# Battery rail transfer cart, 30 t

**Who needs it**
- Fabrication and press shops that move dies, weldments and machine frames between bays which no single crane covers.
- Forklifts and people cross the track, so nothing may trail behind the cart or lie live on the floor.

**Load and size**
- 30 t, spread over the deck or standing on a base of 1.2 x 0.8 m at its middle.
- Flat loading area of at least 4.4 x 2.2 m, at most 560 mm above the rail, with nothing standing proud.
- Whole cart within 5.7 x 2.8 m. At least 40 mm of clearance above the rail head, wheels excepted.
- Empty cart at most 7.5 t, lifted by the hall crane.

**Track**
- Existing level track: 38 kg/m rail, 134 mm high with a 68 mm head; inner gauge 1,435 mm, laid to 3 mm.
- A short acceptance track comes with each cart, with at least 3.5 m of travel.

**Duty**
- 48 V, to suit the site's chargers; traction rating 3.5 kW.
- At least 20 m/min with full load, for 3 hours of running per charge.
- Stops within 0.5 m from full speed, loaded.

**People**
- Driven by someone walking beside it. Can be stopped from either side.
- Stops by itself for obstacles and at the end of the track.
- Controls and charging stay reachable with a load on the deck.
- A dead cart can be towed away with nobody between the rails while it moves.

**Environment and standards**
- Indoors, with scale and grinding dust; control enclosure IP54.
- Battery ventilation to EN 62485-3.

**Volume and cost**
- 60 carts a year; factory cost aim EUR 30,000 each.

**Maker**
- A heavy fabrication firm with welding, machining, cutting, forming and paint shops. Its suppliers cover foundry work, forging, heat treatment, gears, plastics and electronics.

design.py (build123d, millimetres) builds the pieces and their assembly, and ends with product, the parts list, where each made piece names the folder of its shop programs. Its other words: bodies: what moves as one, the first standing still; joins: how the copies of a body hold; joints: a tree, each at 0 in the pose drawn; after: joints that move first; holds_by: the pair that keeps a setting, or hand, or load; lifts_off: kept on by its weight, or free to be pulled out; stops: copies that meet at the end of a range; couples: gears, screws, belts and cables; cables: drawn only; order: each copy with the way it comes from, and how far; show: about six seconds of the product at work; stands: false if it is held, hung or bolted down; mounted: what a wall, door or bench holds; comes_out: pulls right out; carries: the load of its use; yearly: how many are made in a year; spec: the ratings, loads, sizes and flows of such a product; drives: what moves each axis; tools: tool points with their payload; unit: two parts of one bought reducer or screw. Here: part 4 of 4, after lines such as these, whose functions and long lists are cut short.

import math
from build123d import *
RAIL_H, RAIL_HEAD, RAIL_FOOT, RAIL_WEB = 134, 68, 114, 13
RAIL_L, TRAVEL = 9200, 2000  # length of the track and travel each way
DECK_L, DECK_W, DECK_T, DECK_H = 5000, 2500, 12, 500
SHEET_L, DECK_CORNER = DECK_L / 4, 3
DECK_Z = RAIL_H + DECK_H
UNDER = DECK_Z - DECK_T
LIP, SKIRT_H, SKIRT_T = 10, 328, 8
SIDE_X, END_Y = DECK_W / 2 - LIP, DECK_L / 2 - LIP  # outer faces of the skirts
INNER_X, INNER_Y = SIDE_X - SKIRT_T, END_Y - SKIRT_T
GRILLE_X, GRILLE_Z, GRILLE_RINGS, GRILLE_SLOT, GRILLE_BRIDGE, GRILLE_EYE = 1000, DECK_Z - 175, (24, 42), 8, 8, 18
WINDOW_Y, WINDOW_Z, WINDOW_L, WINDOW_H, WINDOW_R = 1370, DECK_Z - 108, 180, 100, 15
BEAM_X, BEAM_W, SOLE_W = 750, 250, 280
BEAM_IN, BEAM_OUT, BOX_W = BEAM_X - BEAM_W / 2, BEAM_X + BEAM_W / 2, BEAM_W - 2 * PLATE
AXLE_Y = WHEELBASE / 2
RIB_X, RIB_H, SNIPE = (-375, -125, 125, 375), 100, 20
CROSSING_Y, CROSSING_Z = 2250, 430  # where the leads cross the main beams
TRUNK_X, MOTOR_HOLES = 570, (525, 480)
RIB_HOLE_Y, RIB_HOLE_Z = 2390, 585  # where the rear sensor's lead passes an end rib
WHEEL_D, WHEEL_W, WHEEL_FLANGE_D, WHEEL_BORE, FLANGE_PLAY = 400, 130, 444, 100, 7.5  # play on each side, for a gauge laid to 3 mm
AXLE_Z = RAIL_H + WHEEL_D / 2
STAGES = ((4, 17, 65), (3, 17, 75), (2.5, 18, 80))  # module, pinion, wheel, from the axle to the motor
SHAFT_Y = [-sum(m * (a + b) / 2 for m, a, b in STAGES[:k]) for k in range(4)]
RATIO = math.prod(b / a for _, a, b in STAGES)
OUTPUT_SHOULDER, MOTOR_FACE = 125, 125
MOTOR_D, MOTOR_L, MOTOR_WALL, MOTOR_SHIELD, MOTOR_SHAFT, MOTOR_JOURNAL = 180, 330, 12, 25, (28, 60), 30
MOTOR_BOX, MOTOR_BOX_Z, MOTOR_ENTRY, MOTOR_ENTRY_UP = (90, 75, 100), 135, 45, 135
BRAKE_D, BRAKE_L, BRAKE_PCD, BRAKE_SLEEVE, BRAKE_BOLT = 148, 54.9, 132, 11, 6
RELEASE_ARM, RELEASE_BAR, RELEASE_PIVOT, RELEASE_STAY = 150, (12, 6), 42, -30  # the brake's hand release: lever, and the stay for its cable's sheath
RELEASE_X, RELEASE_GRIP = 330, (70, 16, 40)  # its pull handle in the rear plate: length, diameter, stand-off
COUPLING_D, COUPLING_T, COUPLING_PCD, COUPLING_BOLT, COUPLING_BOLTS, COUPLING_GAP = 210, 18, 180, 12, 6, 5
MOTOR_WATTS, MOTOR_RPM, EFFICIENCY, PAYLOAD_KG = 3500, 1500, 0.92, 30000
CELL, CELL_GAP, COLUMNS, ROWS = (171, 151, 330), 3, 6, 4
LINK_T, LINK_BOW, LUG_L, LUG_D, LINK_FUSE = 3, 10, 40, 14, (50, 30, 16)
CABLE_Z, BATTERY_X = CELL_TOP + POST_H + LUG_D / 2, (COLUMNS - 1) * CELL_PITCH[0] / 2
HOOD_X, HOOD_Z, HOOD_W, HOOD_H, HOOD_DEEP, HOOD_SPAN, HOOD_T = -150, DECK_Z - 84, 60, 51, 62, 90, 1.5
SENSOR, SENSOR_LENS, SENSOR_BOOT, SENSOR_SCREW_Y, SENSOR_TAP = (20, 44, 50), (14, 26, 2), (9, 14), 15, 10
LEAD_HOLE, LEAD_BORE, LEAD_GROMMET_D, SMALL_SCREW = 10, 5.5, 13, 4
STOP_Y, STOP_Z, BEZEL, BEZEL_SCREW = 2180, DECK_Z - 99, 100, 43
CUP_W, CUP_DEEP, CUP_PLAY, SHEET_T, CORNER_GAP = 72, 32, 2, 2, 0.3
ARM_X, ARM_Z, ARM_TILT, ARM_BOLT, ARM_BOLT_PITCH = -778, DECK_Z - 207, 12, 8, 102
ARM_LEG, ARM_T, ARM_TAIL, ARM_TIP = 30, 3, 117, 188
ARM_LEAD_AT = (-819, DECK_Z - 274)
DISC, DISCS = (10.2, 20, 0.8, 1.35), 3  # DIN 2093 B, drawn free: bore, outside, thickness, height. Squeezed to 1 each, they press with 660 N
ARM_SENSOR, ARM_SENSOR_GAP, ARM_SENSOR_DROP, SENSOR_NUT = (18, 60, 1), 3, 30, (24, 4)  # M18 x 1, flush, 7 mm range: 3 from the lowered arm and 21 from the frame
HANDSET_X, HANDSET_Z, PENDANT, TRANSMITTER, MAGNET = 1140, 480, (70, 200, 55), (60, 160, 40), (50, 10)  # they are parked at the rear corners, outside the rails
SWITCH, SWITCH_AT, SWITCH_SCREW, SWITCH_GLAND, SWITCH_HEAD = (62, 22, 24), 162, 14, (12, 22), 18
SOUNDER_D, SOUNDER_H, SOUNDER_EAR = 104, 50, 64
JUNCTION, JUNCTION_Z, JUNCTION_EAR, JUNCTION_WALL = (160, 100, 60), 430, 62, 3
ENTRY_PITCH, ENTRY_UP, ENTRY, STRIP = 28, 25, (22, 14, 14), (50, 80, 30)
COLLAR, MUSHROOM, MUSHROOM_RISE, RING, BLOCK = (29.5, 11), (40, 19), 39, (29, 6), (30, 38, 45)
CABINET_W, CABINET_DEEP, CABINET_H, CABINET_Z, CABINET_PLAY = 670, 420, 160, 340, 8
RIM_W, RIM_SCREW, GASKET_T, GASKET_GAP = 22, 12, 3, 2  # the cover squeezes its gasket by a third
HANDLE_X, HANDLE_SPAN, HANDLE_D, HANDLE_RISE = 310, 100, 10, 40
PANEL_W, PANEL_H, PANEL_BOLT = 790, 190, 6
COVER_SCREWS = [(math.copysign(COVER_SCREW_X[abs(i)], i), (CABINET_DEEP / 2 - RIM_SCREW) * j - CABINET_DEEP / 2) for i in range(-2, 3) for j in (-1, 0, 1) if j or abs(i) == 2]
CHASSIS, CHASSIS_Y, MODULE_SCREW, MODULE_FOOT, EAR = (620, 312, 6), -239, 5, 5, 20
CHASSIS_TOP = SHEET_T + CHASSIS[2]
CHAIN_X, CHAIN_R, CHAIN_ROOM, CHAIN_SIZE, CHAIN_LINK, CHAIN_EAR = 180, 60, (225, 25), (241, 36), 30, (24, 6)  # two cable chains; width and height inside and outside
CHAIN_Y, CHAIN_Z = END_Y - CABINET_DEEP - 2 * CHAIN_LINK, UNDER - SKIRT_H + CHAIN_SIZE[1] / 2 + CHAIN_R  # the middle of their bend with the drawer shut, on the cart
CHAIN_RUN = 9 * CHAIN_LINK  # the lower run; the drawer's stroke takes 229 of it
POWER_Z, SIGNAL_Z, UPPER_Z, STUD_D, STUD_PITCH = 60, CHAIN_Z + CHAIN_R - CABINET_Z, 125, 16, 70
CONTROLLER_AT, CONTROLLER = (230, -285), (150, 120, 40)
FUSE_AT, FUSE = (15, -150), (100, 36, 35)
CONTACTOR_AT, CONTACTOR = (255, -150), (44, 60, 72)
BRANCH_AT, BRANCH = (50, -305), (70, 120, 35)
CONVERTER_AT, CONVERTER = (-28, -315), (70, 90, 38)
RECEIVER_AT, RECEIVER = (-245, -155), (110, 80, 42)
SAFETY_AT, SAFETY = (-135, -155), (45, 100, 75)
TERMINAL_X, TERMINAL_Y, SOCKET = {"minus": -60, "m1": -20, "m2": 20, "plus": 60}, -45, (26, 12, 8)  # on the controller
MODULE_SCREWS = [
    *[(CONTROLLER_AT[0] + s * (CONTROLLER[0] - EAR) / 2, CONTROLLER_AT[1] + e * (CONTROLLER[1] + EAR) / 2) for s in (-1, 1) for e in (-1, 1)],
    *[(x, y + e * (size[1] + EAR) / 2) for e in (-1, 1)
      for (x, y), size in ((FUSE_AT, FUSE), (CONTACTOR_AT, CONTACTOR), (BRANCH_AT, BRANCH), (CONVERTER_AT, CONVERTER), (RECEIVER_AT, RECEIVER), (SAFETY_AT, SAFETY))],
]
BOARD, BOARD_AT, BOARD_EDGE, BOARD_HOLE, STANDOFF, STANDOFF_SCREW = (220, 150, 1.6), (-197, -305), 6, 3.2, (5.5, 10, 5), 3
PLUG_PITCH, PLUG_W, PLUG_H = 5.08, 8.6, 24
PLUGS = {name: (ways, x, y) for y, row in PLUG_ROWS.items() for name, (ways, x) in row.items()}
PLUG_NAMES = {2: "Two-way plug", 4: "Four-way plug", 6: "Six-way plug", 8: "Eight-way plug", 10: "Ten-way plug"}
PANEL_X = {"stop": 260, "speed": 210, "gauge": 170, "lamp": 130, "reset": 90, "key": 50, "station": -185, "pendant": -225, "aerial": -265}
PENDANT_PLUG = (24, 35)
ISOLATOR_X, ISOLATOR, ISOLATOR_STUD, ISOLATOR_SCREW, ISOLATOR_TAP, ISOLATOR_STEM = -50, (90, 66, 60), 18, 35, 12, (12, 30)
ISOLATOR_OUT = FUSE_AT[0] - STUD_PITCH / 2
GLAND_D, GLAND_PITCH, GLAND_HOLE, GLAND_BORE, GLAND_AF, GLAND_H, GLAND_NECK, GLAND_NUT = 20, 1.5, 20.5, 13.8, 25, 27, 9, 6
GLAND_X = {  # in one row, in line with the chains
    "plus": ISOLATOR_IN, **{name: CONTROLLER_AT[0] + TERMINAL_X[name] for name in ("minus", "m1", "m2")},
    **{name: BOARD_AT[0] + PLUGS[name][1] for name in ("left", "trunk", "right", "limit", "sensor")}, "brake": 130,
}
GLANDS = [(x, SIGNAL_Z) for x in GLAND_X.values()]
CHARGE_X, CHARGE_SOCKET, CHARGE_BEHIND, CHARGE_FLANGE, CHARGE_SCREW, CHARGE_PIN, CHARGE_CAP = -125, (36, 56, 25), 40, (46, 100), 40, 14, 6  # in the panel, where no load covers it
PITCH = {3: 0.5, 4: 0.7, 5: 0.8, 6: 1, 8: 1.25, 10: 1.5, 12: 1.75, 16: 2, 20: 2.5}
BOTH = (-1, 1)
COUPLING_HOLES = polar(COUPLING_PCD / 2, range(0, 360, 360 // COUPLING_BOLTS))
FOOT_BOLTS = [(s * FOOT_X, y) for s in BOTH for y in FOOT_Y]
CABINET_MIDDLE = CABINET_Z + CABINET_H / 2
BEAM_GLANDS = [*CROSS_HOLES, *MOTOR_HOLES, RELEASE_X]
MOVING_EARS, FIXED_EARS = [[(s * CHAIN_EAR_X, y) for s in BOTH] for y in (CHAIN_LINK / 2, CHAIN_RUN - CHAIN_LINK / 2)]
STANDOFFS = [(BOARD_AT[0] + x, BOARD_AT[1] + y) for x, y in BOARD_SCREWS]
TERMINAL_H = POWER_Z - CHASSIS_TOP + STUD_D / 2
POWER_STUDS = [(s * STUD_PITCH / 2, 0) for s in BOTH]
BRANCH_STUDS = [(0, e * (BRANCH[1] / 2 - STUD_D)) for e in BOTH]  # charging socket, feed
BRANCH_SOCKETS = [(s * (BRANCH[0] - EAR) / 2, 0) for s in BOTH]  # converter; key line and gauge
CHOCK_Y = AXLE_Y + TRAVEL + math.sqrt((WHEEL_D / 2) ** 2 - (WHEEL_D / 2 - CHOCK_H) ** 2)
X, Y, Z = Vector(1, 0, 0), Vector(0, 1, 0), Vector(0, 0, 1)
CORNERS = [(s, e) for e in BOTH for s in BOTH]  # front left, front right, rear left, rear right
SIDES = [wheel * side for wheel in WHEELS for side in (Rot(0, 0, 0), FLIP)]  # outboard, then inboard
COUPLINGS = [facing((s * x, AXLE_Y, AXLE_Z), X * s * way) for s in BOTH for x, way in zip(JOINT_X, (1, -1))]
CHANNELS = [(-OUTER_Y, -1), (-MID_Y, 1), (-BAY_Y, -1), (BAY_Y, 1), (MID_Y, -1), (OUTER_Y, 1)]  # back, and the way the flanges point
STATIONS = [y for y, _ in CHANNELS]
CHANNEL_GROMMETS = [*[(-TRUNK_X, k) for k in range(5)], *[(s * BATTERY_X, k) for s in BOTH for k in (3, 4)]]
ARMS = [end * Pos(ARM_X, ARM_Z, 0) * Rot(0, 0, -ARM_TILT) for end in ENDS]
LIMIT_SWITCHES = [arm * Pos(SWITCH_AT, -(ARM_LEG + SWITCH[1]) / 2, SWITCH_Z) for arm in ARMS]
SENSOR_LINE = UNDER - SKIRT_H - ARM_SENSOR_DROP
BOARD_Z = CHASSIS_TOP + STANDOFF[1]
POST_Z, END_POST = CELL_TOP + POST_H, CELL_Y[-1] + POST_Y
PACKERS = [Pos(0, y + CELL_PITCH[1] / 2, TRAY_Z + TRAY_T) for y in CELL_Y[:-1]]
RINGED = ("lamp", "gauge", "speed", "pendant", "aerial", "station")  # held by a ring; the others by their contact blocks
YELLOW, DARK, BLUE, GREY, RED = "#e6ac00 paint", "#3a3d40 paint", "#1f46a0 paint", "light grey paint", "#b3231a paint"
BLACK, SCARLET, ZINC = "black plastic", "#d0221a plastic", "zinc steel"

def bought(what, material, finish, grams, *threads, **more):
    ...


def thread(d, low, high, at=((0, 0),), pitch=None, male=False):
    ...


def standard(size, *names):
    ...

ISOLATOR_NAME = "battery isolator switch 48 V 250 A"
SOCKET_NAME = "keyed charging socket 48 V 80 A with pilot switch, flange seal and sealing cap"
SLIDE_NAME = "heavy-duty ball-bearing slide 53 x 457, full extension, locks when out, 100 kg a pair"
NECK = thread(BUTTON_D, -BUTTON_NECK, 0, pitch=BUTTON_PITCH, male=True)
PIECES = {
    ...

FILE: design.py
    "Gland": bought("cable gland M20 x 1.5, cable 7 to 13 mm, nylon, IP68", "PA6", BLACK, 13, thread(GLAND_D, -GLAND_NECK, 0, pitch=GLAND_PITCH, male=True)),
    "Gland nut": bought("hex lock nut M20x1.5, nylon", "PA6", BLACK, 2, thread(GLAND_D, -GLAND_NUT, 0, pitch=GLAND_PITCH)),
    "Key switch": bought("key operator 22 mm, 2 positions", "zinc", "chrome", 60, NECK),
    "Station switch": bought("rotary cam switch 22 mm, 2 positions, 3 poles, 24 V 3 A", "PA6", BLACK, 60, NECK),
    "Reset button": bought("push button operator 22 mm, momentary", "PA6", "blue plastic", 18, NECK),
    "Ready lamp": bought("signal lamp 22 mm, LED, 24 V, green", "PC", "green plastic", 20, NECK),
    "Charge gauge": bought("battery gauge 22 mm, 48 V", "PC", BLACK, 25, NECK),
    "Speed knob": bought("potentiometer 22 mm, 5 kOhm, with knob", "PA6", BLACK, 35, NECK),
    "Pendant socket": bought("keyed panel socket 22 mm, 8 pins, with the pendant's plug and a bridging cap", "brass", "chrome", 45, NECK),
    "Aerial": bought("stub aerial 433 MHz on a 22 mm mount", "ABS", BLACK, 30, NECK),
    "Isolator": bought(ISOLATOR_NAME, "PA6-GF30", BLACK, 520, thread(MODULE_SCREW, -ISOLATOR_TAP, 0, [(s * ISOLATOR_SCREW, 0) for s in BOTH])),
    "Isolator knob": bought(ISOLATOR_NAME, "PA6", SCARLET, 35),
    "Charging socket": bought(SOCKET_NAME, "PA6", BLACK, 210),
    "Socket cap": bought(SOCKET_NAME, "PA6", BLACK, 15),
    **{f"Slide {name} rail": bought(SLIDE_NAME, "zinc steel", ZINC, grams) for name, grams in (("outer", 550), ("middle", 890), ("inner", 300))},
    "Cover gasket": bought("self-adhesive EPDM sponge strip 20 x 3, joined to a frame", "foam", "black rubber", 20),
    "Cable chain": bought("cable chain 25 x 225, bend radius 60, 490 long, with end links and tie combs", "PA6-GF30", BLACK, 1000,
                          thread(MODULE_SCREW, -CHAIN_R - CHAIN_SIZE[1] / 2, CHAIN_EAR[1] - CHAIN_R - CHAIN_SIZE[1] / 2, FIXED_EARS)),
    "Handle": bought("bow handle 100 x 45, tapped M5", "aluminium", "aluminium", 35, thread(MODULE_SCREW, 0, ISOLATOR_TAP, [(0, e * HANDLE_SPAN / 2) for e in BOTH])),
    # The bolts of housings, caps, couplings, reducer, motor and brake are grade 8.8; they and the arms' pivots go in with thread locker
    **standard("ISO4017 M20x130", "Track bolt"), **standard("ISO4032 M20", "Track nut"), **standard("ISO4017 M20x45", "Housing bolt"), **standard("ISO4017 M16x55", "Reducer bolt"),
    **standard("ISO4017 M12x35", "Coupling bolt"), **standard("ISO4017 M10x30", "Cap bolt"), **standard("ISO7380 M5x8", "Slide screw"), **standard("ISO7380 M5x16", "Runner screw"),
    **standard("ISO4762 M12x35", "Motor screw"), **standard("ISO4762 M6x65", "Brake screw"), **standard("ISO7380 M6x12", "Panel screw"), **standard("ISO2338 12x40", "Dowel", "Housing dowel"),
    **{name: {"bought": size, "finish": YELLOW} for name, size in (("Stop bolt", "ISO7380 M8x10"), ("Hatch plug", "ISO4026 M12x12"))},
    **standard("ISO7045 M3x6", "Board screw"), **standard("ISO7045 M4x8", "Hood screw", "Bezel screw"), **standard("ISO7045 M4x12", "Switch screw"), **standard("ISO7045 M4x16", "Sensor screw"),
    **standard("ISO7045 M5x8", "Chassis screw"), **standard("ISO7045 M5x10", "Cover screw", "Module screw", "Socket screw", "Tray screw", "Arm sensor screw"),
    **standard("ISO7045 M5x12", "Isolator screw", "Handle screw", "Chain screw"),
    **standard("ISO7089 M6", "Stud washer"), **standard("ISO4032 M6", "Stud nut"), **standard("CLINCH M5", "Clinch nut", "Slide nut", "Chain nut"),
}


# ---- What holds them


def some(name, first, last=None):
    return [f"{name}-{k}" for k in range(first, (last or first) + 1)]


def batch(name, k, size):
    """The k-th batch of that many copies, counted from 0."""
    return some(name, k * size + 1, (k + 1) * size)


def ones(*names):
    return [f"{name}-1" for name in names]


def joined(how, these, those):
    return [[a, b, how] for a in these for b in those]


def paired(how, these, those):
    return [[a, b, how] for a, b in zip(these, those)]


SHEETS = ["Front deck sheet-1", "Middle deck sheet-1", "Middle deck sheet-2", "Rear deck sheet-1"]
CROSS_BEAMS = some("Cross beam", 1, 5) + ones("Drive cross beam")
END_PLATES, SKIRTS, INNER_WEBS = ones("Front plate", "Rear plate"), some("Side skirt", 1, 2), some("Beam web", 2, 3)
SHAFTS, TREADS = some("Idle shaft", 1, 2) + some("Driven shaft", 1, 2), some("Idle wheel", 1, 2) + some("Driven wheel", 1, 2)
CAPS = some("Blind cap", 1, 5) + ["Open cap-1", "Blind cap-6", "Open cap-2"]
NIPPLES = some("Grease nipple", 1, 5) + ["Angled nipple-1", "Grease nipple-6", "Angled nipple-2"]
ALL_PLUGS = [copy for ways, name in PLUG_NAMES.items() for copy in some(name, 1, sum(plug[0] == ways for plug in PLUGS.values()))]
HATCH_RIBS = some("Hatch rib", 1, COLUMNS + 1)
COVER_NUTS, SOCKET_NUTS = some("Clinch nut", 1, len(COVER_SCREWS)), some("Clinch nut", len(COVER_SCREWS) + 1, len(COVER_SCREWS) + 2)


def sheet_over(y):
    return [SHEETS[int(y // SHEET_L) + 2]]


def beam_welds(k):
    """MIG fillet welds of the left (0) or right (1) beam and of the wing beside it."""
    webs, outer, walls = batch("Beam web", k, 2), some("Beam web", 1 + 3 * k), batch("Diaphragm", k, 6) + batch("End diaphragm", k, 2)
    wing = batch("Outrigger", k, 6) + batch("Lifting plate", k, 2)
    return [
        *joined("weld", webs, walls + batch("Top flange", k, 1) + batch("Bottom flange", k, 1) + batch("End flange", k, 2) + SHEETS + END_PLATES),
        *joined("weld", walls, batch("Top flange", k, 1)),
        *[join for n, web in enumerate(webs) for join in joined("weld", [web], batch("Seat plate", 2 * k + n, 2))],
        *joined("weld", wing, outer + batch("Stringer", k, 1) + [SKIRTS[k]]),
        *[join for plate, y in zip(wing, STATIONS + [-WINDOW_Y, WINDOW_Y]) for join in joined("weld", [plate], sheet_over(y))],
        *joined("weld", batch("Stringer", k, 1) + [SKIRTS[k]], SHEETS + END_PLATES),
    ]


JOINS = [
    *paired("weld", SHEETS, SHEETS[1:]),  # submerged-arc butt welds, ground flush
    *beam_welds(0), *beam_welds(1),
    *joined("weld", CROSS_BEAMS, INNER_WEBS),
    *[join for beam, y in zip(CROSS_BEAMS, STATIONS) for join in joined("weld", [beam], sheet_over(y))],
    *joined("weld", batch("Middle rib", 0, 4), CROSS_BEAMS[1:3] + SHEETS[1:2]), *joined("weld", batch("Middle rib", 1, 4), CROSS_BEAMS[3:5] + SHEETS[2:3]),
    *joined("weld", batch("Axle rib", 0, 4), CROSS_BEAMS[:2] + SHEETS[:2]), *joined("weld", batch("Axle rib", 1, 4), CROSS_BEAMS[4:] + SHEETS[2:]),
    *joined("weld", batch("End rib", 0, 4), CROSS_BEAMS[:1] + SHEETS[:1]), *joined("weld", batch("End rib", 1, 4), CROSS_BEAMS[5:] + SHEETS[3:]),
    *paired("weld", END_PLATES, SHEETS[::3]),
    *joined("weld", ones("Drive bed"), CROSS_BEAMS[4:] + some("Axle rib", 6, 7) + some("Drive pad", 1, 2)),
    *joined("weld", ones("Battery tray"), CROSS_BEAMS[2:4] + some("Tray end", 1, 2)),
    *joined("weld", some("Runner", 1, 2), END_PLATES[1:]), *paired("weld", some("Runner", 1, 2), ["End rib-5", "End rib-8"]),
    *joined("weld", ones("Cabinet", "Cabinet rim"), ones("Cabinet back", "Control panel")), ["Cabinet rim-1", "Cabinet-1", "weld"],  # TIG, without a break
    ["Chain bracket-1", "Cabinet back-1", "weld"],  # spot welds
    ["Cover gasket-1", "Cabinet rim-1", "glue"], *joined("magnet", ones("Pendant magnet", "Transmitter magnet"), END_PLATES[1:]),
    *joined("weld", ones("Hatch"), HATCH_RIBS), *joined("rests", ones("Hatch"), CROSS_BEAMS[2:4]),
    *joined("weld", some("Tow plate", 1, 2), some("End rib", 6, 7) + END_PLATES[1:]), ["Tow plate-1", "Rear deck sheet-1", "weld"],
    *paired("weld", some("Stop cup", 1, 4), some("Stop bezel", 1, 4)),  # TIG
    *joined("weld", END_PLATES[:1], some("Weld stud", 1, 4) + some("Weld stud", 9, 10)), *joined("weld", END_PLATES[1:], some("Weld stud", 5, 8)),  # stud welds
    *joined("press", some("Dowel", 1, 2), ones("Drive bed", "Reducer case")), *paired("press", some("Housing dowel", 1, 8), some("Bearing housing", 1, 8)),
    *paired("press", TREADS, SHAFTS),
    *[join for k, shaft in enumerate(SHAFTS) for join in joined("press", batch("Bearing inner ring", k, 2), [shaft])],
    *paired("press", some("Wheel seal", 1, 8), some("Bearing housing", 1, 8)), *paired("press", some("Cap seal", 1, 2), some("Open cap", 1, 2)),
    *paired("press", some("Coupling hub", 1, 4), ["Reducer output shaft-1", SHAFTS[2], "Reducer output shaft-1", SHAFTS[3]]),
    *[join for k in (0, 1) for join in joined("press", batch("Rigid hub", k, 2), batch("Drive shaft", k, 1))],
    ["Brake rotor-1", "Motor rotor-1", "press"],
    *joined("rests", some("Cell", 1, COLUMNS * ROWS) + some("Cell packer", 1, len(PACKERS)), ones("Battery tray")), *joined("glue", some("Cell pad", 1, 2), ones("Battery tray")),
    *paired("snap", some("Lead grommet", 1, 2), END_PLATES),
    *[[f"Channel grommet-{n}", CROSS_BEAMS[k], "snap"] for n, (_, k) in enumerate(CHANNEL_GROMMETS, 1)],
    *paired("snap", some("Web grommet", 1, 8), [f"Beam web-{n}" for n in (1, 3, 1, 3, 2, 4, 2, 4)]), ["Rib grommet-1", "End rib-8", "snap"],
    *joined("press", some("Slide nut", 1, 6), ones("Cabinet")), *joined("press", COVER_NUTS, ones("Cabinet rim")),
    *joined("press", SOCKET_NUTS, ones("Control panel")), *joined("press", some("Chain nut", 1, 4), ones("Chain bracket")),
    ["Isolator knob-1", "Isolator-1", "press"],  # it is pushed on and turns with the switch's stem
    *joined("solder", ALL_PLUGS, ones("Relay board")),  # the header is soldered; its plug, one piece with it here, pulls out
]


def wheel_body(k):
    return [SHAFTS[k], TREADS[k], f"Spacer sleeve-{k + 1}", *batch("Bearing inner ring", k, 2), *batch("Lock nut", k, 2)]


ARM_NAMES, LOCK_NAMES = ("front arm", "rear arm"), ("front lock", "rear lock")
BODIES = {
    "track": some("Rail", 1, 2) + some("Wheel stop", 1, 4) + some("Striker", 1, 2) + some("Track bolt", 1, 8) + some("Track nut", 1, 8),
    "left idle wheel": wheel_body(0),
    "right idle wheel": wheel_body(1),
    "driven axle": wheel_body(2) + wheel_body(3) + some("Wheel key", 1, 2) + some("Drive shaft", 1, 2) + some("Coupling hub", 1, 4) + some("Coupling sleeve", 1, 4)
    + some("Rigid hub", 1, 4) + some("Coupling key", 1, 8) + some("Coupling bolt", 1, 4 * COUPLING_BOLTS) + ones("Reducer output shaft"),
    "third shaft": ones("Reducer third shaft"),
    "second shaft": ones("Reducer second shaft"),
    "motor shaft": ones("Reducer input shaft", "Motor rotor", "Motor key", "Brake rotor", "Brake key"),
    **{name: [f"{part}-{k + 1}" for part in ("Switch arm", "Limit switch", "Switch lever")] + batch("Switch screw", k, 2) for k, name in enumerate(ARM_NAMES)},
    **{name: some("Stop bolt", n) for n, name in enumerate(LOCK_NAMES, 1)},
}


# ---- Order of assembly. The cart is built upside down and then turned onto its rails.


def put(copies, way=None, travel=0, *further):
    if further:
        return {"put": copies, "path": [list(way * travel), *map(list, further)]}
    return {"put": copies, "from": list(way), "travel": travel} if way is not None else {"put": copies}


def each(copies, way, travel):
    return [put([copy], way, travel) for copy in copies]


def group(name, *steps):
    return {"group": name, "steps": list(steps)}


def beam_groups(k):
    return [
        group(f"beam {k + 1}", put(batch("Top flange", k, 1)), put(batch("Diaphragm", k, 6) + batch("End diaphragm", k, 2), -Z, 50),
              *[put(some("Beam web", 2 * k + n + 1), X * side, 50) for n, side in enumerate(BOTH)],
              *[put(batch("Seat plate", 2 * k + n, 2), X * side, 50) for n, side in enumerate(BOTH)],
              put(batch("Bottom flange", k, 1) + batch("End flange", k, 2), -Z, 150)),
        group(f"wing {k + 1}", put(batch("Stringer", k, 1)), put(batch("Outrigger", k, 6) + batch("Lifting plate", k, 2), -Z, 200)),
    ]


def wheel_groups(k):
    out, driven = X * CORNERS[k][0], k > 1
    steps = [put([SHAFTS[k]]), *([put(some("Wheel key", k - 1), Z, 30)] if driven else []), put([TREADS[k]], out, 260), put(some("Spacer sleeve", k + 1), out, 130)]
    groups = []
    for n, way in ((2 * k + 1, out), (2 * k + 2, -out)):
        cap = CAPS[n - 1]
        groups.append(group(f"housing {n}", put(some("Bearing housing", n)), put(some("Housing dowel", n), way, 50), put(some("Wheel seal", n), way, 80)))
        groups.append(group(f"cap {n}", put([cap]), put([NIPPLES[n - 1]], way, 20), *([put(some("Cap seal", k - 1), -way, 40)] if cap.startswith("Open") else [])))
        steps += [put([f"@housing {n}"], way, 220), put(some("Bearing outer ring", n) + some("Bearing inner ring", n), way, 200), put(some("Lock nut", n), way, 160),
                  *([put(some("Locating ring", k + 1), way, 160)] if n % 2 == 0 else []), put([f"@cap {n}"], way, 160), put(batch("Cap bolt", n - 1, 4), way, 40)]
    if driven:
        n = 2 * (k - 1)
        steps += [put(some("Coupling key", 2 * n - 1), Z, 30), put(some("Coupling hub", n) + some("Coupling sleeve", n), -out, 100)]
    return [*groups, group(f"wheel set {k + 1}", *steps)]


def floating_shaft_group(k):
    out = X * BOTH[k]
    return group(f"floating shaft {k + 1}", put(some("Drive shaft", k + 1)), put([f"Coupling key-{4 * k + n}" for n in (2, 4)], Z, 30),
                 put(some("Rigid hub", 2 * k + 1), -out, 100), put(some("Rigid hub", 2 * k + 2), out, 100))


def coupling_bolts(n):
    place = COUPLINGS[n]
    return [put([bolt], place.z_axis.direction, 45, place.x_axis.direction * math.copysign(COUPLING_PCD / 2, x), -Z * 400)
            for bolt, (x, _) in zip(batch("Coupling bolt", n, COUPLING_BOLTS), COUPLING_HOLES)]


def housing_steps(n):
    side = SIDES[n]
    return [*[put([shim], side.x_axis.direction * way, 75, -Z * 400) for shim, way in zip(batch("Housing shim", n, 2), (1, -1))],
            put(batch("Housing bolt", n, 4), side.z_axis.direction, 300, -Z * 400)]


def output_hub_steps(k):
    return [put(some("Coupling key", 4 * k + 1), Z, 30), put(some("Coupling hub", 2 * k + 1) + some("Coupling sleeve", 2 * k + 1), X * BOTH[k], 100)]


def floating_shaft_steps(k):
    """Both sleeves are pushed back, the shaft goes in between them, and they are drawn onto its spigots."""
    aside = {f"Coupling sleeve-{n + 1}": list(-COUPLINGS[n].z_axis.direction * COUPLING_GAP) for n in (2 * k, 2 * k + 1)}
    return [{**put([f"@floating shaft {k + 1}"], -Z, 450), "aside": aside}, *coupling_bolts(2 * k), *coupling_bolts(2 * k + 1)]


def slide_steps(k):
    """The fixed rails on a runner, shimmed to a gauge of the drawer's width."""
    inward = -X * BOTH[k]
    return [put(copies, inward, 40, -Z * 400) for copies in (some("Slide shim", k + 1), some("Slide outer rail", k + 1) + some("Slide middle rail", k + 1), batch("Runner screw", k, 3))]


def cabinet_side_steps(k):
    out = X * BOTH[k]
    return [put(batch("Slide nut", k, 3), -out, 50, Y * RIM_SCREW, Z * CABINET_H), put(some("Slide inner rail", k + 1), out, 70), put(batch("Slide screw", k, 3), out, 70),
            put(some("Handle", k + 1), Y, 20), put(batch("Handle screw", 1 - k, 2), -Y, 40, -out * 20, Z * CABINET_H)]


def stop_group(k):
    out = X * CORNERS[k][0]
    return group(f"stop {k + 1}", put(some("Stop bezel", k + 1)), put(some("Stop cup", k + 1), -out, 20),
                 put(some("Stop button", k + 1) + some("Stop button head", k + 1), out, 60), put(some("Contact block", k + 1), -out, 20))


def end_steps(k):
    """Sounders, sensor, hood and switch arm on the front (0) or rear (1) plate."""
    out = Y * BOTH[k]
    return [put(batch("Sounder", k, 2), -out, 30), *[put(batch(part, k, 4), -out, 70, -Z * 400) for part in ("Stud washer", "Stud nut")],
            put(some("Obstacle sensor", k + 1) + some("Sensor lens", k + 1), out, 30), put(batch("Sensor screw", k, 2), -out, 25),
            put(some("Sensor hood", k + 1), out, 70), put(batch("Hood screw", k, 4), out, 20),
            put(some("Lead grommet", k + 1) + some("Stop bolt", k + 1), out, 25), put([f"@arm {k + 1}"], out, 20), *each(batch("Arm spring washer", k, DISCS) + some("Arm bolt", k + 1), out, 25),
            put(some("Sensor bracket", k + 1), -Z, 20), put(batch("Arm sensor screw", k, 2), -Z, 60),
            put(some("Arm sensor", k + 1), out, 70), *[put([nut], way, 50) for nut, way in zip(batch("Sensor nut", k, 2), (out, -out))]]


def arm_group(k):
    return group(f"arm {k + 1}", put(some("Switch arm", k + 1)), put(some("Limit switch", k + 1) + some("Switch lever", k + 1), Y * BOTH[k], 40),
                 put(batch("Switch screw", k, 2), ARMS[k].y_axis.direction, 20))


ORDER = [
    *beam_groups(0), *beam_groups(1),
    *[part for k in range(4) for part in wheel_groups(k)],
    floating_shaft_group(0), floating_shaft_group(1),
    group("motor", put(ones("Motor stator", "Motor rotor")), put(ones("Motor key", "Brake key"), Z, 15),
          put(ones("Brake body", "Brake plate", "Brake rotor", "Brake lever", "Brake stay"), X, 50), put(some("Brake screw", 1, 3), X, 75)),
    group("drive", put(ones("Reducer case", "Reducer output shaft", "Reducer third shaft", "Reducer second shaft", "Reducer input shaft")),
          put(["@motor"], X, 80), put(some("Motor screw", 1, 4), X, 45), *output_hub_steps(0), *output_hub_steps(1)),
    *[stop_group(k) for k in range(4)],
    arm_group(0), arm_group(1),
    group("board", put(ones("Relay board")), put(ALL_PLUGS, Z, 10)),
    group("chassis", put(ones("Chassis plate")),
          put(ones("Motor controller", "Main fuse", "Contactor", "Branch fuses", "Converter", "Radio receiver", "Safety relay") + some("Standoff", 1, len(STANDOFFS)), Z, 20),
          put(some("Module screw", 1, len(MODULE_SCREWS)), Z, 90), put(["@board"], Z, 20), put(some("Board screw", 1, len(STANDOFFS)), Z, 20)),
    group("back", put(ones("Cabinet back")), put(ones("Chain bracket"), -Y, 20)),
    group("box", put(ones("Cabinet")), put(["@back"], -Y, 20), put(ones("Control panel"), Y, 20), put(ones("Cabinet rim"), Z, 30)),
    group("cabinet", put(["@box"]), put(SOCKET_NUTS, -Y, 40, Z * CABINET_H), put(some("Chain nut", 1, 4), Z, 60),
          *[put([nut], -Z, 10, Vector(-x, -y - CABINET_DEEP / 2) / 4, Z * 30) for nut, (x, y) in zip(COVER_NUTS, COVER_SCREWS)], *cabinet_side_steps(0), *cabinet_side_steps(1),
          put(some("Gland", 1, len(GLANDS)), -Y, 80), put(some("Gland nut", 1, len(GLANDS)), Y, 40, Z * CABINET_H), put(["Stop button-5", "Stop button head-5"], Y, 20),
          put(ones("Key switch", "Reset button", "Ready lamp", "Charge gauge", "Speed knob", "Pendant socket", "Aerial", "Station switch"), Y, 60),
          put(some("Contact block", 5) + some("Make contact block", 1, 2) + some("Fixing ring", 1, len(RINGED)), -Y, 100, Z * CABINET_H),
          put(ones("Isolator"), -Y, 140, Z * CABINET_H), put(some("Isolator screw", 1, 2), Y, 20), put(ones("Isolator knob"), Y, 20),
          put(ones("Charging socket", "Socket cap"), Y, 60), put(some("Socket screw", 1, 2), Y, 40), put(["@chassis"], Z, CABINET_H), put(some("Chassis screw", 1, 4), -Z, 20),
          *each(ones("Cover gasket", "Cabinet cover"), Z, 30), put(some("Cover screw", 1, len(COVER_SCREWS)), Z, 30)),
    group("hatch", put(ones("Hatch")), put(HATCH_RIBS, -Z, 20), put(some("Hatch plug", 1, 4), Z, 20)),

    group("frame", put(SHEETS[:1]), *each(SHEETS[1:], Y, 50),
          put(some("Middle rib", 1, 8), -Z, 50), *[put([CROSS_BEAMS[k]], -Y * CHANNELS[k][1], 100, -Z * 400) for k in range(1, 5)],
          put(some("Axle rib", 1, 8), -Z, 400), put(CROSS_BEAMS[::5], -Z, 400), *[put(batch("End rib", k, 4), Y * e, 100) for k, e in enumerate(BOTH)],
          *each(some("Tow plate", 1, 2), -Z, 400), put(ones("Drive bed", "Battery tray"), -Z, 400), put(some("Drive pad", 1, 2), -Z, 400),
          *[put(some("Tray end", k + 1), X * s, 150) for k, s in enumerate(BOTH)],
          *[put([f"@{part} {k + 1}"], X * s, 700) for part in ("beam", "wing") for k, s in enumerate(BOTH)],
          *[put([END_PLATES[k]], Y * e, 50) for k, e in enumerate(BOTH)], put(some("Runner", 1, 2), -Z, 400),
          put(some("Weld stud", 1, 4) + some("Weld stud", 9, 10), Y, 30), put(some("Weld stud", 5, 8), -Y, 30)),
    # Seats and drive pads are now milled in one setting. The side skirts are welded on only after the housing bolts, whose driver comes in straight; then the cart is painted.
    group("cart", put(["@frame"]), *[put([f"@wheel set {k + 1}"], -Z, 450) for k in range(4)], *[step for n in range(len(SIDES)) for step in housing_steps(n)],
          *[put([SKIRTS[k]], X * s, 50) for k, s in enumerate(BOTH)],
          *[put([f"Channel grommet-{n}" for n, (_, k) in enumerate(CHANNEL_GROMMETS, 1) if CHANNELS[k][1] == way], -Y * way, 20) for way in BOTH],
          put(some("Web grommet", 1, 4), -X, 25), put(some("Web grommet", 5, 8) + ones("Rib grommet"), X, 25), put(some("Gland", len(GLANDS) + 1, len(GLANDS) + len(BEAM_GLANDS)), Y, 120, -Z * 400),
          put(["@drive"], -Z, 450), put(some("Reducer bolt", 1, len(FOOT_BOLTS)), -Z, 70), *floating_shaft_steps(0), *floating_shaft_steps(1), put(some("Dowel", 1, 2), -Z, 400),
          put(ones("Release handle"), Y, 60), put(some("Fixing ring", len(RINGED) + 1), -Y, 60, -Z * 400), *slide_steps(0), *slide_steps(1),
          *[step for k, (s, _) in enumerate(CORNERS) for step in (put([f"@stop {k + 1}"], X * s, 90), put(batch("Bezel screw", k, 4), X * s, 20))],
          *end_steps(0), *end_steps(1),
          put(ones("Junction box", "Terminal strip", "Junction lid"), Y, 30), *[put(some(part, 9, 10), Y, 80, -Z * 400) for part in ("Stud washer", "Stud nut")],
          put(["@cabinet"], Y, CABINET_DEEP + 100), put(some("Panel screw", 1, 4), Y, 25),
          put(some("Cable chain", 1, 2), -Z, 200), put(some("Chain screw", 1, 4), -Z, 200), put(ones("Cable tray"), -Z, 50), put(some("Tray screw", 1, 8), -Z, 40)),
    put(some("Rail", 1, 2)), *[put(batch("Wheel stop", k, 2), Y * e, RAIL_L / 2 - CHOCK_Y) for k, e in enumerate(BOTH)],
    *[put(some("Striker", k + 1), X * s, 20) for k, s in enumerate(BOTH)],
    *[step for k, (s, _) in enumerate(CORNERS) for step in (put(batch("Track bolt", k, 2), -X * s, 140), put(batch("Track nut", k, 2), X * s, 40))],
    put(["@cart"], Z, 300),
    put(ones("Pendant", "Pendant magnet", "Transmitter", "Transmitter magnet"), Y, 30), *[put(some("Cell pad", k + 1), -Y * e, 100, Z * 460) for k, e in enumerate(BOTH)],
    *[put(some("Cell", 1, COLUMNS * ROWS)[row::ROWS], Z, 460) for row in (0, 3, 1, 2)], put(some("Cell packer", 1, len(PACKERS)), Z, 460),
    put(some("Short link", 1, COLUMNS * (ROWS - 1)) + some("Long link", 1, COLUMNS - 2) + ones("Battery fuse") + some("Cable lug", 1, 2), Z, 110), put(some("Post bolt", 1, 2 * COLUMNS * ROWS), Z, 120),
    put(["@hatch"], Z, 90),
]

# ---- Wiring
# 48 V rail: 24 cells in series, 300 Ah, with a 250 A fuse in their middle; 85 A rated, 170 A peak; 35 mm2 cable. Neither pole touches the frame.
#   Left end post (plus) > isolator > 200 A fuse > contactor > controller B+; right end post > controller B-. Controller M1 and M2 > motor.
#   The branch fuses lie behind the 200 A fuse: 80 A > charging socket (16 mm2); 10 A > converter; 5 A > gauge and the controller's key line. The isolator cuts them all.
#     Socket, converter and gauge each return to controller B- by a wire of their own.
#   The controller charges its capacitors from the key line, and only then draws the contactor. The speed knob sets it, and it cuts off before the cells are flat.
# 24 V rail: converter, 6 A, > relay board with a 5 A fuse; about 3.5 A with brake, contactor and sounders on.
#   Key switch (NO) > the charging socket's pilot switch > the switch at the brake's release lever (both NC) > safety relay: the cart can't run on charge or with its brake lifted.
#   Stop loop, two NC channels: panel stop, four side stops, the pendant's stop (or the cap of its socket) and the radio's stop relays > safety relay.
#     It resets when the reset button (NO) is let go, and only if the contactor, K4 and K5 show by their mirror contacts that they have opened.
#     One output feeds the ready lamp, the station switch and, through K4, the contactor's coil; the other, through K5, the brake. Any stop cuts the drive and drops the brake.
#   The cart is driven from beside the track; the panel has no travel control. The station switch chooses pendant or radio, and bridges the radio's stop relays for the pendant.
#     Both give forward, reverse and, at a button's second step, the speed that the knob sets; the first step is a fifth of it.
#   Forward > trunk > front obstacle sensor > front arm sensor > front limit switch > K1 > controller; reverse > the same three at the rear > K2 > controller. Each chain carries 0.09 A.
#     K1 and K2 only pass on their own chain's current and lock each other out, so one that sticks gives no command and blocks the other way.
#     Either chain also holds K4 and K5. Letting go, an obstacle, a stowed arm or an end limit thus takes the command, the contactor and the brake's supply away, each by its own contact.
#     K1, K2, K4 and K5 have forcibly guided contacts. K6 feeds the four sounders.
#   The controller's brake output draws K3, which releases the brake (1.7 A). Suppressor diodes let the brake bite in about 0.08 s, and the contactor open as fast.
#   The trunk's ten cores reach the front sensors, limit switch, stops and sounders through the junction box.
# A dead cart is first coupled to its tug by a rigid drawbar; then the handle in the rear plate is pulled and locked, and lifts the brake by its cable.
# All the cabinet's cables run through two chains onto the tray, so that it comes right out with them on. What passes its walls has its own seal.
# Ties hold the long runs, and two leads in one gland have a two-hole insert
POWER, TRUNK, CHARGE, HEAVY_LEAD, LEAD_D, THIN, WIRE, PULL_WIRE = 12, 10, 8, 7, 6, 5, 4, 2  # diameters
PAIR, BEND_FACTOR = 3.3, 3.5
BLACK_CABLE, RED_CABLE, GREY_CABLE = "black rubber", "red rubber", "grey rubber"


def cable(d, finish, *corners, body="cart", on_body=0):
    """A cable on the cart, bent round each corner of its way; its last corners may lie on another body."""
    points = [Vector(c) for c in corners]
    bodies = ["cart"] * (len(points) - on_body) + [body] * on_body
    ways = [(b - a).normalized() for a, b in zip(points, points[1:])]
    through = [(bodies[0], points[0], ways[0])]
    for on, corner, before, after in zip(bodies[1:], points[1:], ways, ways[1:]):
        cut = BEND_FACTOR * d * math.tan(math.radians(before.get_angle(after)) / 2)
        through += [(on, corner - before * cut, before), (on, corner + after * cut, after)] if cut > d / 4 else [(on, corner, (before + after).normalized())]
    through.append((bodies[-1], points[-1], ways[-1]))
    return {"d": d, "finish": finish, "through": [[on, [round(v, 2) for v in p], [round(v, 4) for v in w]] for on, p, w in through]}


def cab(x, y, z):
    return (x, END_Y + y, CABINET_Z + z)


def hop(d, finish, start, end, z):
    """From one upright terminal in the cabinet to another, at height z."""
    return cable(d, finish, cab(*start), cab(*start[:2], z), cab(*end[:2], z), cab(*end))


def plug_top(name, aside=0):
    return (BOARD_AT[0] + PLUGS[name][1] + aside, BOARD_AT[1] + PLUGS[name][2], BOARD_Z + BOARD[2] + PLUG_H)


def socket_top(at, size, end):
    return (at[0], at[1] + end * (size[1] - EAR) / 2, CHASSIS_TOP + size[2] + SOCKET[2])


MOTOR_LINE, TRAY_TOP = AXLE_Z + MOTOR_ENTRY_UP, UNDER - SKIRT_H
LANES = {"m2": 2335, "m1": 2349, "minus": 2363, "brake": 2377, "sensor": RIB_HOLE_Y, "limit": 2402, "right": 2416, "left": 2341, "trunk": 2355, "plus": 2369}  # across the tray
RISE_Y, MOTOR_RISES, SENSOR_RISE, CORNER_RISE, LIMIT_RISE = 1960, ((412, 2040), (390, 2120)), 415, 530, 590  # where they leave it
CONTROLLER_Y, STUD_TOP, ISOLATOR_Y = CONTROLLER_AT[1] + TERMINAL_Y, CHASSIS_TOP + TERMINAL_H, -ISOLATOR[2] - ISOLATOR_STUD
STRIP_Y, STRIP_X, RISER_X, DOOR_Y, BLOCK_BACK = ENTRY_UP - INNER_Y, STRIP[0] / 2, 425, -70, -BLOCK[2]


def through_chain(gland, d, to_x, aside=0, over=0):
    """From its gland round the chain's bend, down onto the tray, and along its lane to to_x; over: the thickness of what it crosses there."""
    x, flat, z = GLAND_X[gland] + aside, CHAIN_R * math.tan(math.pi / 8), TRAY_TOP + over + d / 2
    lane = LANES[gland] - aside * math.copysign(1, to_x)
    bend = [(x, CHAIN_Y - back, CHAIN_Z + up) for back, up in ((flat, CHAIN_R), (CHAIN_R, flat), (CHAIN_R, -flat), (flat, -CHAIN_R), (-CHAIN_RUN, -CHAIN_R))]
    landing = [(x, CHAIN_Y + CHAIN_RUN + CHAIN_LINK, z)] if d < TRUNK else []
    return [*bend, *landing, (x, lane, z), (to_x, lane, z)]


def out_of_cabinet(plug, d, to_x, aside=0):
    """From a plug up, across to its gland, and on through the chain."""
    start = plug_top(plug, aside)
    turns = dict.fromkeys((start[0], GLAND_X[plug] + aside))
    return [cab(*start), *[cab(x, start[1], SIGNAL_Z) for x in turns], *through_chain(plug, d, to_x, aside)]


def to_beam(way):
    """On from the end of a lane, back along the tray, and up to the height of the cross beam's glands."""
    x, _, z = way[-1]
    return [*way, (x, RISE_Y, z), (x, RISE_Y, CABLE_Z)]


def power_link(start, end, clear=(STUD_D / 2, STUD_D / 2)):
    """Straight from stud to stud, with room for a lug at each end."""
    a, b = Vector(cab(*start, POWER_Z)), Vector(cab(*end, POWER_Z))
    way = (b - a).normalized()
    return cable(POWER, RED_CABLE, a + way * clear[0], b - way * clear[1])


def power_lead(gland, end_y, to_x, over=0):
    """From its stud up to the row of glands, and on through the chain."""
    x, foot = GLAND_X[gland], CONTROLLER_Y - STUD_D / 2
    return [*[cab(x, y, POWER_Z) for y in dict.fromkeys((end_y, foot))], cab(x, foot - 50, SIGNAL_Z), *through_chain(gland, POWER, to_x, over=over)]


def battery_cable(s, finish, gland, end_y, over=0):
    return cable(POWER, finish, *to_beam(power_lead(gland, end_y, s * BATTERY_X, over)), (s * BATTERY_X, END_POST + LUG_L, CABLE_Z))


def motor_cable(k):
    x, entry, under_ribs = MOTOR_HOLES[k], MOTOR_FACE + MOTOR_BOX_Z - BOTH[k] * MOTOR_ENTRY / 2, UNDER - RIB_H - POWER
    back, rise = MOTOR_RISES[k]
    return cable(POWER, BLACK_CABLE, *power_lead(f"m{k + 1}", CONTROLLER_Y - STUD_D / 2, back), (back, rise, TRAY_TOP + POWER / 2), (x, rise, CABLE_Z),
                 (x, AXLE_Y + 190, CABLE_Z), (x, AXLE_Y + 100, under_ribs), (entry, AXLE_Y - 140, under_ribs),
                 (entry, AXLE_Y - 260, MOTOR_LINE), (entry, AXLE_Y + SHAFT_Y[3] + MOTOR_BOX[0] / 2 + GLAND_H, MOTOR_LINE))


def corner_cables(s, e):
    """The leads of the stop button and the sounder at one corner, through the main beam."""
    cables = []
    for aside in (-PAIR, PAIR):
        y, z, riser = e * (CROSSING_Y + aside), CROSSING_Z - 2, s * (CORNER_RISE if e > 0 else RISER_X) + s * aside
        if e > 0:
            start = out_of_cabinet("left" if s < 0 else "right", LEAD_D, riser, s * aside)
            start.append((*start[-1][:2], z))
        else:
            start = [(s * STRIP_X, STRIP_Y, JUNCTION_Z + aside), (riser, STRIP_Y, JUNCTION_Z + aside)]
        if aside < 0:
            x = s * (SIDE_X - CUP_DEEP - BLOCK[2])
            end = [(s * BEAM_OUT + s * 60, y, z), (x - s * 45, e * STOP_Y, z), (x - s * 45, e * STOP_Y, STOP_Z), (x, e * STOP_Y, STOP_Z)]
        else:
            end = [(s * GRILLE_X, y, z), (s * GRILLE_X, e * (CROSSING_Y + 100), GRILLE_Z), (s * GRILLE_X, e * (INNER_Y - SOUNDER_H), GRILLE_Z)]
        cables.append(cable(LEAD_D, GREY_CABLE, *start, (riser, y, z), *end))
    return cables


def limit_cable(k, *start):
    """Into the main beam, where it has slack, out through the end plate and in a loop to the switch."""
    e, inlet = BOTH[k], -SWITCH[0] / 2 - SWITCH_GLAND[1]
    riser, x, z = start[-1][0], -e * ARM_LEAD_AT[0], CROSSING_Z + 4
    loop = [(LIMIT_SWITCHES[k] * Pos(inlet + along_arm, down, out)).position for along_arm, down, out in ((-85, -42, 6), (-45, -26, 4), (-10, 0, 0), (0, 0, 0))]
    return cable(THIN, BLACK_CABLE, *start, *([(*start[-1][:2], z)] if k else []), (riser, e * CROSSING_Y, z), (x, e * CROSSING_Y, z), (x, e * (CROSSING_Y + 60), z), (x, e * (CROSSING_Y + 110), ARM_LEAD_AT[1] - 25),
                 (x, e * (CROSSING_Y + 170), ARM_LEAD_AT[1]), (x, e * (END_Y + 18), ARM_LEAD_AT[1]), *loop, body=ARM_NAMES[k], on_body=len(loop))


def arm_sensor_cable(k, *start):
    """Down beside the main beam and under its flange."""
    e, back, low = BOTH[k], END_Y - ARM_SENSOR_GAP - ARM_SENSOR[1], SENSOR_LINE - 2 * THIN
    x, y, _ = start[-1]
    return cable(THIN, GREY_CABLE, *start, (x, y, low), (e * BEAM_IN, e * (back - 40), low), (-e * ARM_X, e * (back - 40), SENSOR_LINE), (-e * ARM_X, e * back, SENSOR_LINE))


def panel_cable(plug, aside, name):
    start, x = plug_top(plug, aside), PANEL_X[name]
    back = BLOCK_BACK + (SHEET_T if name in RINGED else 0)
    return cable(THIN, GREY_CABLE, cab(*start), cab(*start[:2], CABINET_H - 12), cab(x, DOOR_Y, CABINET_H - 12), cab(x, DOOR_Y, CABINET_H / 2), cab(x, back, CABINET_H / 2))


def socket_lead(d, finish, aside, up, y, z, end, slant=0):
    """From the back of the charging socket as far as y, up to z, and over to an upright terminal."""
    x, level = CHARGE_X + aside, CABINET_H / 2 + up
    return cable(d, finish, cab(x, SHEET_T - CHARGE_BEHIND, level), cab(x, y, level), cab(x + slant, y - slant, z), cab(*end[:2], z), cab(*end))


def to_panel(start, name, finish=BLACK_CABLE, up=0):
    x, z = PANEL_X[name], CABINET_H / 2 + up
    return cable(WIRE, finish, cab(*start), cab(*start[:2], z), cab(x, DOOR_Y, z), cab(x, BLOCK_BACK + SHEET_T, z))


def studs(at, places):
    return [(at[0] + x, at[1] + y) for x, y in places]


BRAKE_X, BRAKE_Y, RELEASE_LINE = MOTOR_FACE + MOTOR_L, AXLE_Y + SHAFT_Y[3], AXLE_Z + RELEASE_ARM
BRAKE_ENTRY = (BRAKE_Y + BRAKE_D / 3, AXLE_Z + BRAKE_D / 6)  # y and z, on its back
(FUSE_IN, FUSE_OUT), (CONTACTOR_IN, CONTACTOR_OUT) = studs(FUSE_AT, POWER_STUDS), studs(CONTACTOR_AT, POWER_STUDS)
(CHARGE_STUD, BRANCH_FEED), MINUS = studs(BRANCH_AT, BRANCH_STUDS), (GLAND_X["minus"], CONTROLLER_Y)
CONVERTER_FUSE, KEY_FUSE = [(x, y, CHASSIS_TOP + BRANCH[2] + SOCKET[2]) for x, y in studs(BRANCH_AT, BRANCH_SOCKETS)]
CONVERTER_IN = socket_top(CONVERTER_AT, CONVERTER, 1)
CONTROLLER_IN = [(CONTROLLER_AT[0] + s * 8, CONTROLLER_AT[1] - TERMINAL_Y, CHASSIS_TOP + CONTROLLER[2] + SOCKET[2]) for s in (-1, 0, 1)]
PENDANT_Y, PENDANT_SAG = END_Y + SHEET_T + COLLAR[1] + PENDANT_PLUG[1], 320
CABLES = [
    battery_cable(-1, RED_CABLE, "plus", ISOLATOR_Y, POWER), battery_cable(1, BLACK_CABLE, "minus", CONTROLLER_Y - STUD_D / 2),
    power_link((ISOLATOR_OUT, ISOLATOR_Y), FUSE_IN, (0, STUD_D / 2)), power_link(FUSE_OUT, CONTACTOR_IN), power_link(FUSE_OUT, BRANCH_FEED),
    power_link(CONTACTOR_OUT, (CONTROLLER_AT[0] + TERMINAL_X["plus"], CONTROLLER_Y)),
    motor_cable(0), motor_cable(1),
    socket_lead(CHARGE, RED_CABLE, 0, CHARGE_PIN, DOOR_Y, UPPER_Z, (*CHARGE_STUD, STUD_TOP), slant=30), socket_lead(CHARGE, BLACK_CABLE, 0, -CHARGE_PIN, DOOR_Y - 20, UPPER_Z + 12, (*MINUS, STUD_TOP)),
    socket_lead(WIRE, GREY_CABLE, -CHARGE_PIN, 0, DOOR_Y, UPPER_Z + 12, plug_top("charge")),
    hop(WIRE, RED_CABLE, CONVERTER_FUSE, (CONVERTER_IN[0] + STUD_D / 2, *CONVERTER_IN[1:]), SIGNAL_Z - 15),
    hop(WIRE, BLACK_CABLE, (MINUS[0] - LEAD_D - 1, MINUS[1], STUD_TOP), (CONVERTER_IN[0] - STUD_D / 2, *CONVERTER_IN[1:]), SIGNAL_Z),
    hop(WIRE, RED_CABLE, (KEY_FUSE[0], KEY_FUSE[1] - LEAD_D, KEY_FUSE[2]), CONTROLLER_IN[0], SIGNAL_Z - 15), to_panel((KEY_FUSE[0], KEY_FUSE[1] + LEAD_D, KEY_FUSE[2]), "gauge", RED_CABLE),
    to_panel((MINUS[0] + LEAD_D + 1, MINUS[1], STUD_TOP), "gauge", up=LEAD_D),
    to_panel(CONTROLLER_IN[2], "speed"), to_panel(socket_top(RECEIVER_AT, RECEIVER, 1), "aerial"),
    hop(THIN, GREY_CABLE, socket_top(CONVERTER_AT, CONVERTER, -1), plug_top("supply"), SIGNAL_Z - 15),
    hop(THIN, GREY_CABLE, (*CONTACTOR_AT, CHASSIS_TOP + CONTACTOR[2] + SOCKET[2]), plug_top("contactor"), SIGNAL_Z + 17),
    hop(THIN, GREY_CABLE, CONTROLLER_IN[1], plug_top("controller"), SIGNAL_Z + 25),
    hop(LEAD_D, GREY_CABLE, socket_top(RECEIVER_AT, RECEIVER, -1), plug_top("radio"), SIGNAL_Z),
    *[hop(LEAD_D, GREY_CABLE, socket_top(SAFETY_AT, SAFETY, end), plug_top(plug), SIGNAL_Z + 25) for plug, end in (("safety", -1), ("loop", 1))],
    *[panel_cable("panel", (n - 1.5) * 2.5 * PLUG_PITCH, name) for n, name in enumerate(("key", "reset", "lamp", "stop"))],
    panel_cable("pendant", 0, "pendant"), panel_cable("station", 0, "station"),
    # The coils of the pendant's spiral lead are left out
    cable(CHARGE, BLACK_CABLE, *[(PANEL_X["pendant"], y, CABINET_MIDDLE) for y in (PENDANT_Y, PENDANT_Y + 35)], (-PANEL_W / 2, PENDANT_Y + 35, PENDANT_SAG),
          *[(-HANDSET_X, END_Y + MAGNET[1] + PENDANT[2] / 2, z) for z in (PENDANT_SAG, HANDSET_Z - PENDANT[1] / 2)]),
    cable(HEAVY_LEAD, BLACK_CABLE, *to_beam(out_of_cabinet("brake", HEAVY_LEAD, TRUNK_X)), (TRUNK_X, BRAKE_ENTRY[0], CABLE_Z), (TRUNK_X, *BRAKE_ENTRY), (BRAKE_X + BRAKE_L, *BRAKE_ENTRY)),
    cable(HEAVY_LEAD, BLACK_CABLE, (RELEASE_X, END_Y - BLOCK[2], CABLE_Z), (RELEASE_X, AXLE_Y + 190, CABLE_Z), (RELEASE_X, AXLE_Y + 60, RELEASE_LINE), (RELEASE_X, BRAKE_Y + 70, RELEASE_LINE),
          (RELEASE_X + 50, BRAKE_Y, RELEASE_LINE), (BRAKE_X + RELEASE_STAY - RELEASE_BAR[1] / 2, BRAKE_Y, RELEASE_LINE)),
    cable(PULL_WIRE, "bright steel", *[(BRAKE_X + x, BRAKE_Y, RELEASE_LINE) for x in (RELEASE_STAY + RELEASE_BAR[1] / 2, RELEASE_PIVOT - RELEASE_BAR[0] / 2)]),
    cable(HEAVY_LEAD, GREY_CABLE, *out_of_cabinet("sensor", HEAVY_LEAD, SENSOR_RISE), *[(x, RIB_HOLE_Y, RIB_HOLE_Z) for x in (SENSOR_RISE, -HOOD_X)],
          *[(-HOOD_X, y, HOOD_Z) for y in (RIB_HOLE_Y + 50, END_Y - SENSOR_BOOT[1])]),
    cable(TRUNK, GREY_CABLE, *to_beam(out_of_cabinet("trunk", TRUNK, -TRUNK_X)), (-TRUNK_X, -RISE_Y, CABLE_Z),
          (-TRUNK_X, -STOP_Y, JUNCTION_Z - ENTRY_PITCH), (-TRUNK_X, STRIP_Y, JUNCTION_Z - ENTRY_PITCH), (-STRIP_X, STRIP_Y, JUNCTION_Z - ENTRY_PITCH)),
    *[lead for s, e in CORNERS for lead in corner_cables(s, e)],
    cable(THIN, GREY_CABLE, (-STRIP_X, STRIP_Y, JUNCTION_Z + ENTRY_PITCH + PAIR), (HOOD_X, STRIP_Y, JUNCTION_Z + ENTRY_PITCH + PAIR), (HOOD_X, STRIP_Y + 15, HOOD_Z), (HOOD_X, SENSOR_BOOT[1] - END_Y, HOOD_Z)),
    limit_cable(0, *[(-x, STRIP_Y, JUNCTION_Z + ENTRY_PITCH - PAIR) for x in (STRIP_X, RISER_X - 30)]), limit_cable(1, *out_of_cabinet("limit", THIN, LIMIT_RISE, PAIR)),
    arm_sensor_cable(0, *[(x, y, JUNCTION_Z - ENTRY_PITCH) for x, y in ((STRIP_X, STRIP_Y), (-HOOD_X, STRIP_Y), (-HOOD_X, -CROSSING_Y - 100), (-RISER_X, -CROSSING_Y - 100))]),
    arm_sensor_cable(1, *out_of_cabinet("limit", THIN, TRUNK_X - THIN, -PAIR), (TRUNK_X - THIN, INNER_Y - 20, TRAY_TOP + THIN / 2)),
]

PULL = MOTOR_WATTS / (MOTOR_RPM * math.pi / 30) * RATIO * EFFICIENCY / (WHEEL_D / 2000)  # newtons at the rail
SPEED = MOTOR_RPM / 60 / RATIO * math.pi * WHEEL_D  # mm a second
GEAR_TRAIN = [("driven axle", "Reducer output shaft-1"), ("third shaft", "Reducer third shaft-1"), ("second shaft", "Reducer second shaft-1"), ("motor shaft", "Reducer input shaft-1")]
GROMMET_RUN, GROMMET_DROP = ARM_X - ARM_LEAD_AT[0], ARM_Z - ARM_LEAD_AT[1]
GROMMET_BEARING = math.degrees(math.atan2(GROMMET_DROP, GROMMET_RUN))  # below level, seen from the arm's pivot
GROMMET_SHADE = math.degrees(math.asin((ARM_LEG + LEAD_GROMMET_D) / 2 / math.hypot(GROMMET_RUN, GROMMET_DROP)))  # so much sooner an edge of the arm meets it
ARM_DOWN = 90 - ARM_TILT  # upright, with its second hole over the stop bolt's
ARM_UP = round(GROMMET_SHADE - GROMMET_BEARING - ARM_TILT, 1)
ARM_OVER = round(180 - GROMMET_SHADE - GROMMET_BEARING - ARM_TILT, 1)
LOCK_OUT, LOCK_ON = [360 * lift / PITCH[ARM_BOLT] for lift in (1.5 * ARM_LEG, ARM_T)]  # the stop bolt: taken out, and tight on the arm


def copies_in(steps):
    return [copy for step in steps for copy in (copies_in(step["steps"]) if "group" in step else step["put"]) if not copy.startswith("@")]


product = {
    "name": "Battery rail transfer cart, 30 t",
    "yearly": 60,
    "pieces": PIECES,
    "bodies": {**BODIES, "cart": [copy for copy in copies_in(ORDER) if not any(copy in body for body in BODIES.values())]},
    "joins": JOINS,
    "joints": [
        {"name": "travel", "type": "slide", "on": "track", "moves": "cart", "at": [0, 0, RAIL_H], "axis": [0, 1, 0], "range": [-TRAVEL, TRAVEL], "lifts_off": True},
        *[{"name": name, "type": "hinge", "on": "cart", "moves": name, "at": [s * BEAM_X, -AXLE_Y, AXLE_Z], "axis": [1, 0, 0]} for s, name in zip(BOTH, ("left idle wheel", "right idle wheel"))],
        *[{"name": name, "type": "hinge", "on": "cart", "moves": name, "at": [0, AXLE_Y + y, AXLE_Z], "axis": [1, 0, 0]} for (name, _), y in zip(GEAR_TRAIN, SHAFT_Y)],
        # Levers, buttons and knobs move and spring back inside the bought switches, and the cabinet comes out only for service; they have no joints here
        *[{"name": name, "type": "screw", "on": "cart", "moves": name, "at": [-e * ARM_X, e * END_Y, ARM_Z - ARM_BOLT_PITCH], "axis": [0, e, 0], "pitch": PITCH[ARM_BOLT], "range": [0, LOCK_OUT], "comes_out": True}
          for name, e in zip(LOCK_NAMES, BOTH)],
        *[{"name": name, "type": "hinge", "on": "cart", "moves": name, "at": [-e * ARM_X, e * END_Y, ARM_Z], "axis": [0, -e, 0], "range": [ARM_UP, ARM_OVER], "after": {lock: LOCK_OUT},
           "holds_by": [batch("Arm spring washer", k, DISCS)[0], f"Switch arm-{k + 1}"]} for k, (name, lock, e) in enumerate(zip(ARM_NAMES, LOCK_NAMES, BOTH))],
    ],
    "stops": [
        {"joint": "travel", "at": -TRAVEL, "between": ["Idle wheel-1", "Wheel stop-1"]}, {"joint": "travel", "at": TRAVEL, "between": ["Driven wheel-1", "Wheel stop-3"]},
        *[{"joint": name, "at": at, "between": [f"Switch arm-{n}", f"Lead grommet-{n}"]} for n, name in enumerate(ARM_NAMES, 1) for at in (ARM_UP, ARM_OVER)],
    ],
    # The motor turns the reducer, the reducer the axle, and the axle's wheels move the cart; here the chain is listed from the travel backward
    "couples": [
        *[{"follows": name, "drive": "travel", "between": [wheel, rail], "friction": True}
          for name, wheel, rail in (("left idle wheel", TREADS[0], "Rail-1"), ("right idle wheel", TREADS[1], "Rail-2"), ("driven axle", TREADS[2], "Rail-1"))],
        *[{"follows": fast[0], "drive": slow[0], "ratio": -wheel / pinion, "between": [fast[1], slow[1]], "unit": True} for slow, fast, (_, pinion, wheel) in zip(GEAR_TRAIN, GEAR_TRAIN[1:], STAGES)],
    ],
    "drives": [{"joint": "travel", "by": ["Motor stator-1", "Motor rotor-1"], "rated": round(PULL, -2), "peak": round(2 * PULL, -2), "speed": round(SPEED), "brake": True}],
    "tools": [{"on": "Hatch-1", "at": [0, 0, DECK_Z], "payload_kg": PAYLOAD_KG}],
    "carries": [{"on": SHEETS + ones("Hatch"), "newtons": round(PAYLOAD_KG * 9.81)}],
    "cables": CABLES,
    "order": ORDER,
    "show": [*[{"move": dict.fromkeys(names, to), "seconds": 0.4} for names, to in ((LOCK_NAMES, LOCK_OUT), (ARM_NAMES, ARM_DOWN), (LOCK_NAMES, LOCK_ON))],
             {"move": {"travel": -0.4 * TRAVEL}, "seconds": 2}, {"move": {"travel": 0.62 * TRAVEL}, "seconds": 5, "steady": True}],
    "stands": False,
    "mounted": ["Rail-1", "Rail-2"],
    "spec": {"grams": 7600000, "size": [DECK_W, RAIL_L, None], "volts": 48, "watts": MOTOR_WATTS, "run_hours": 3},
}
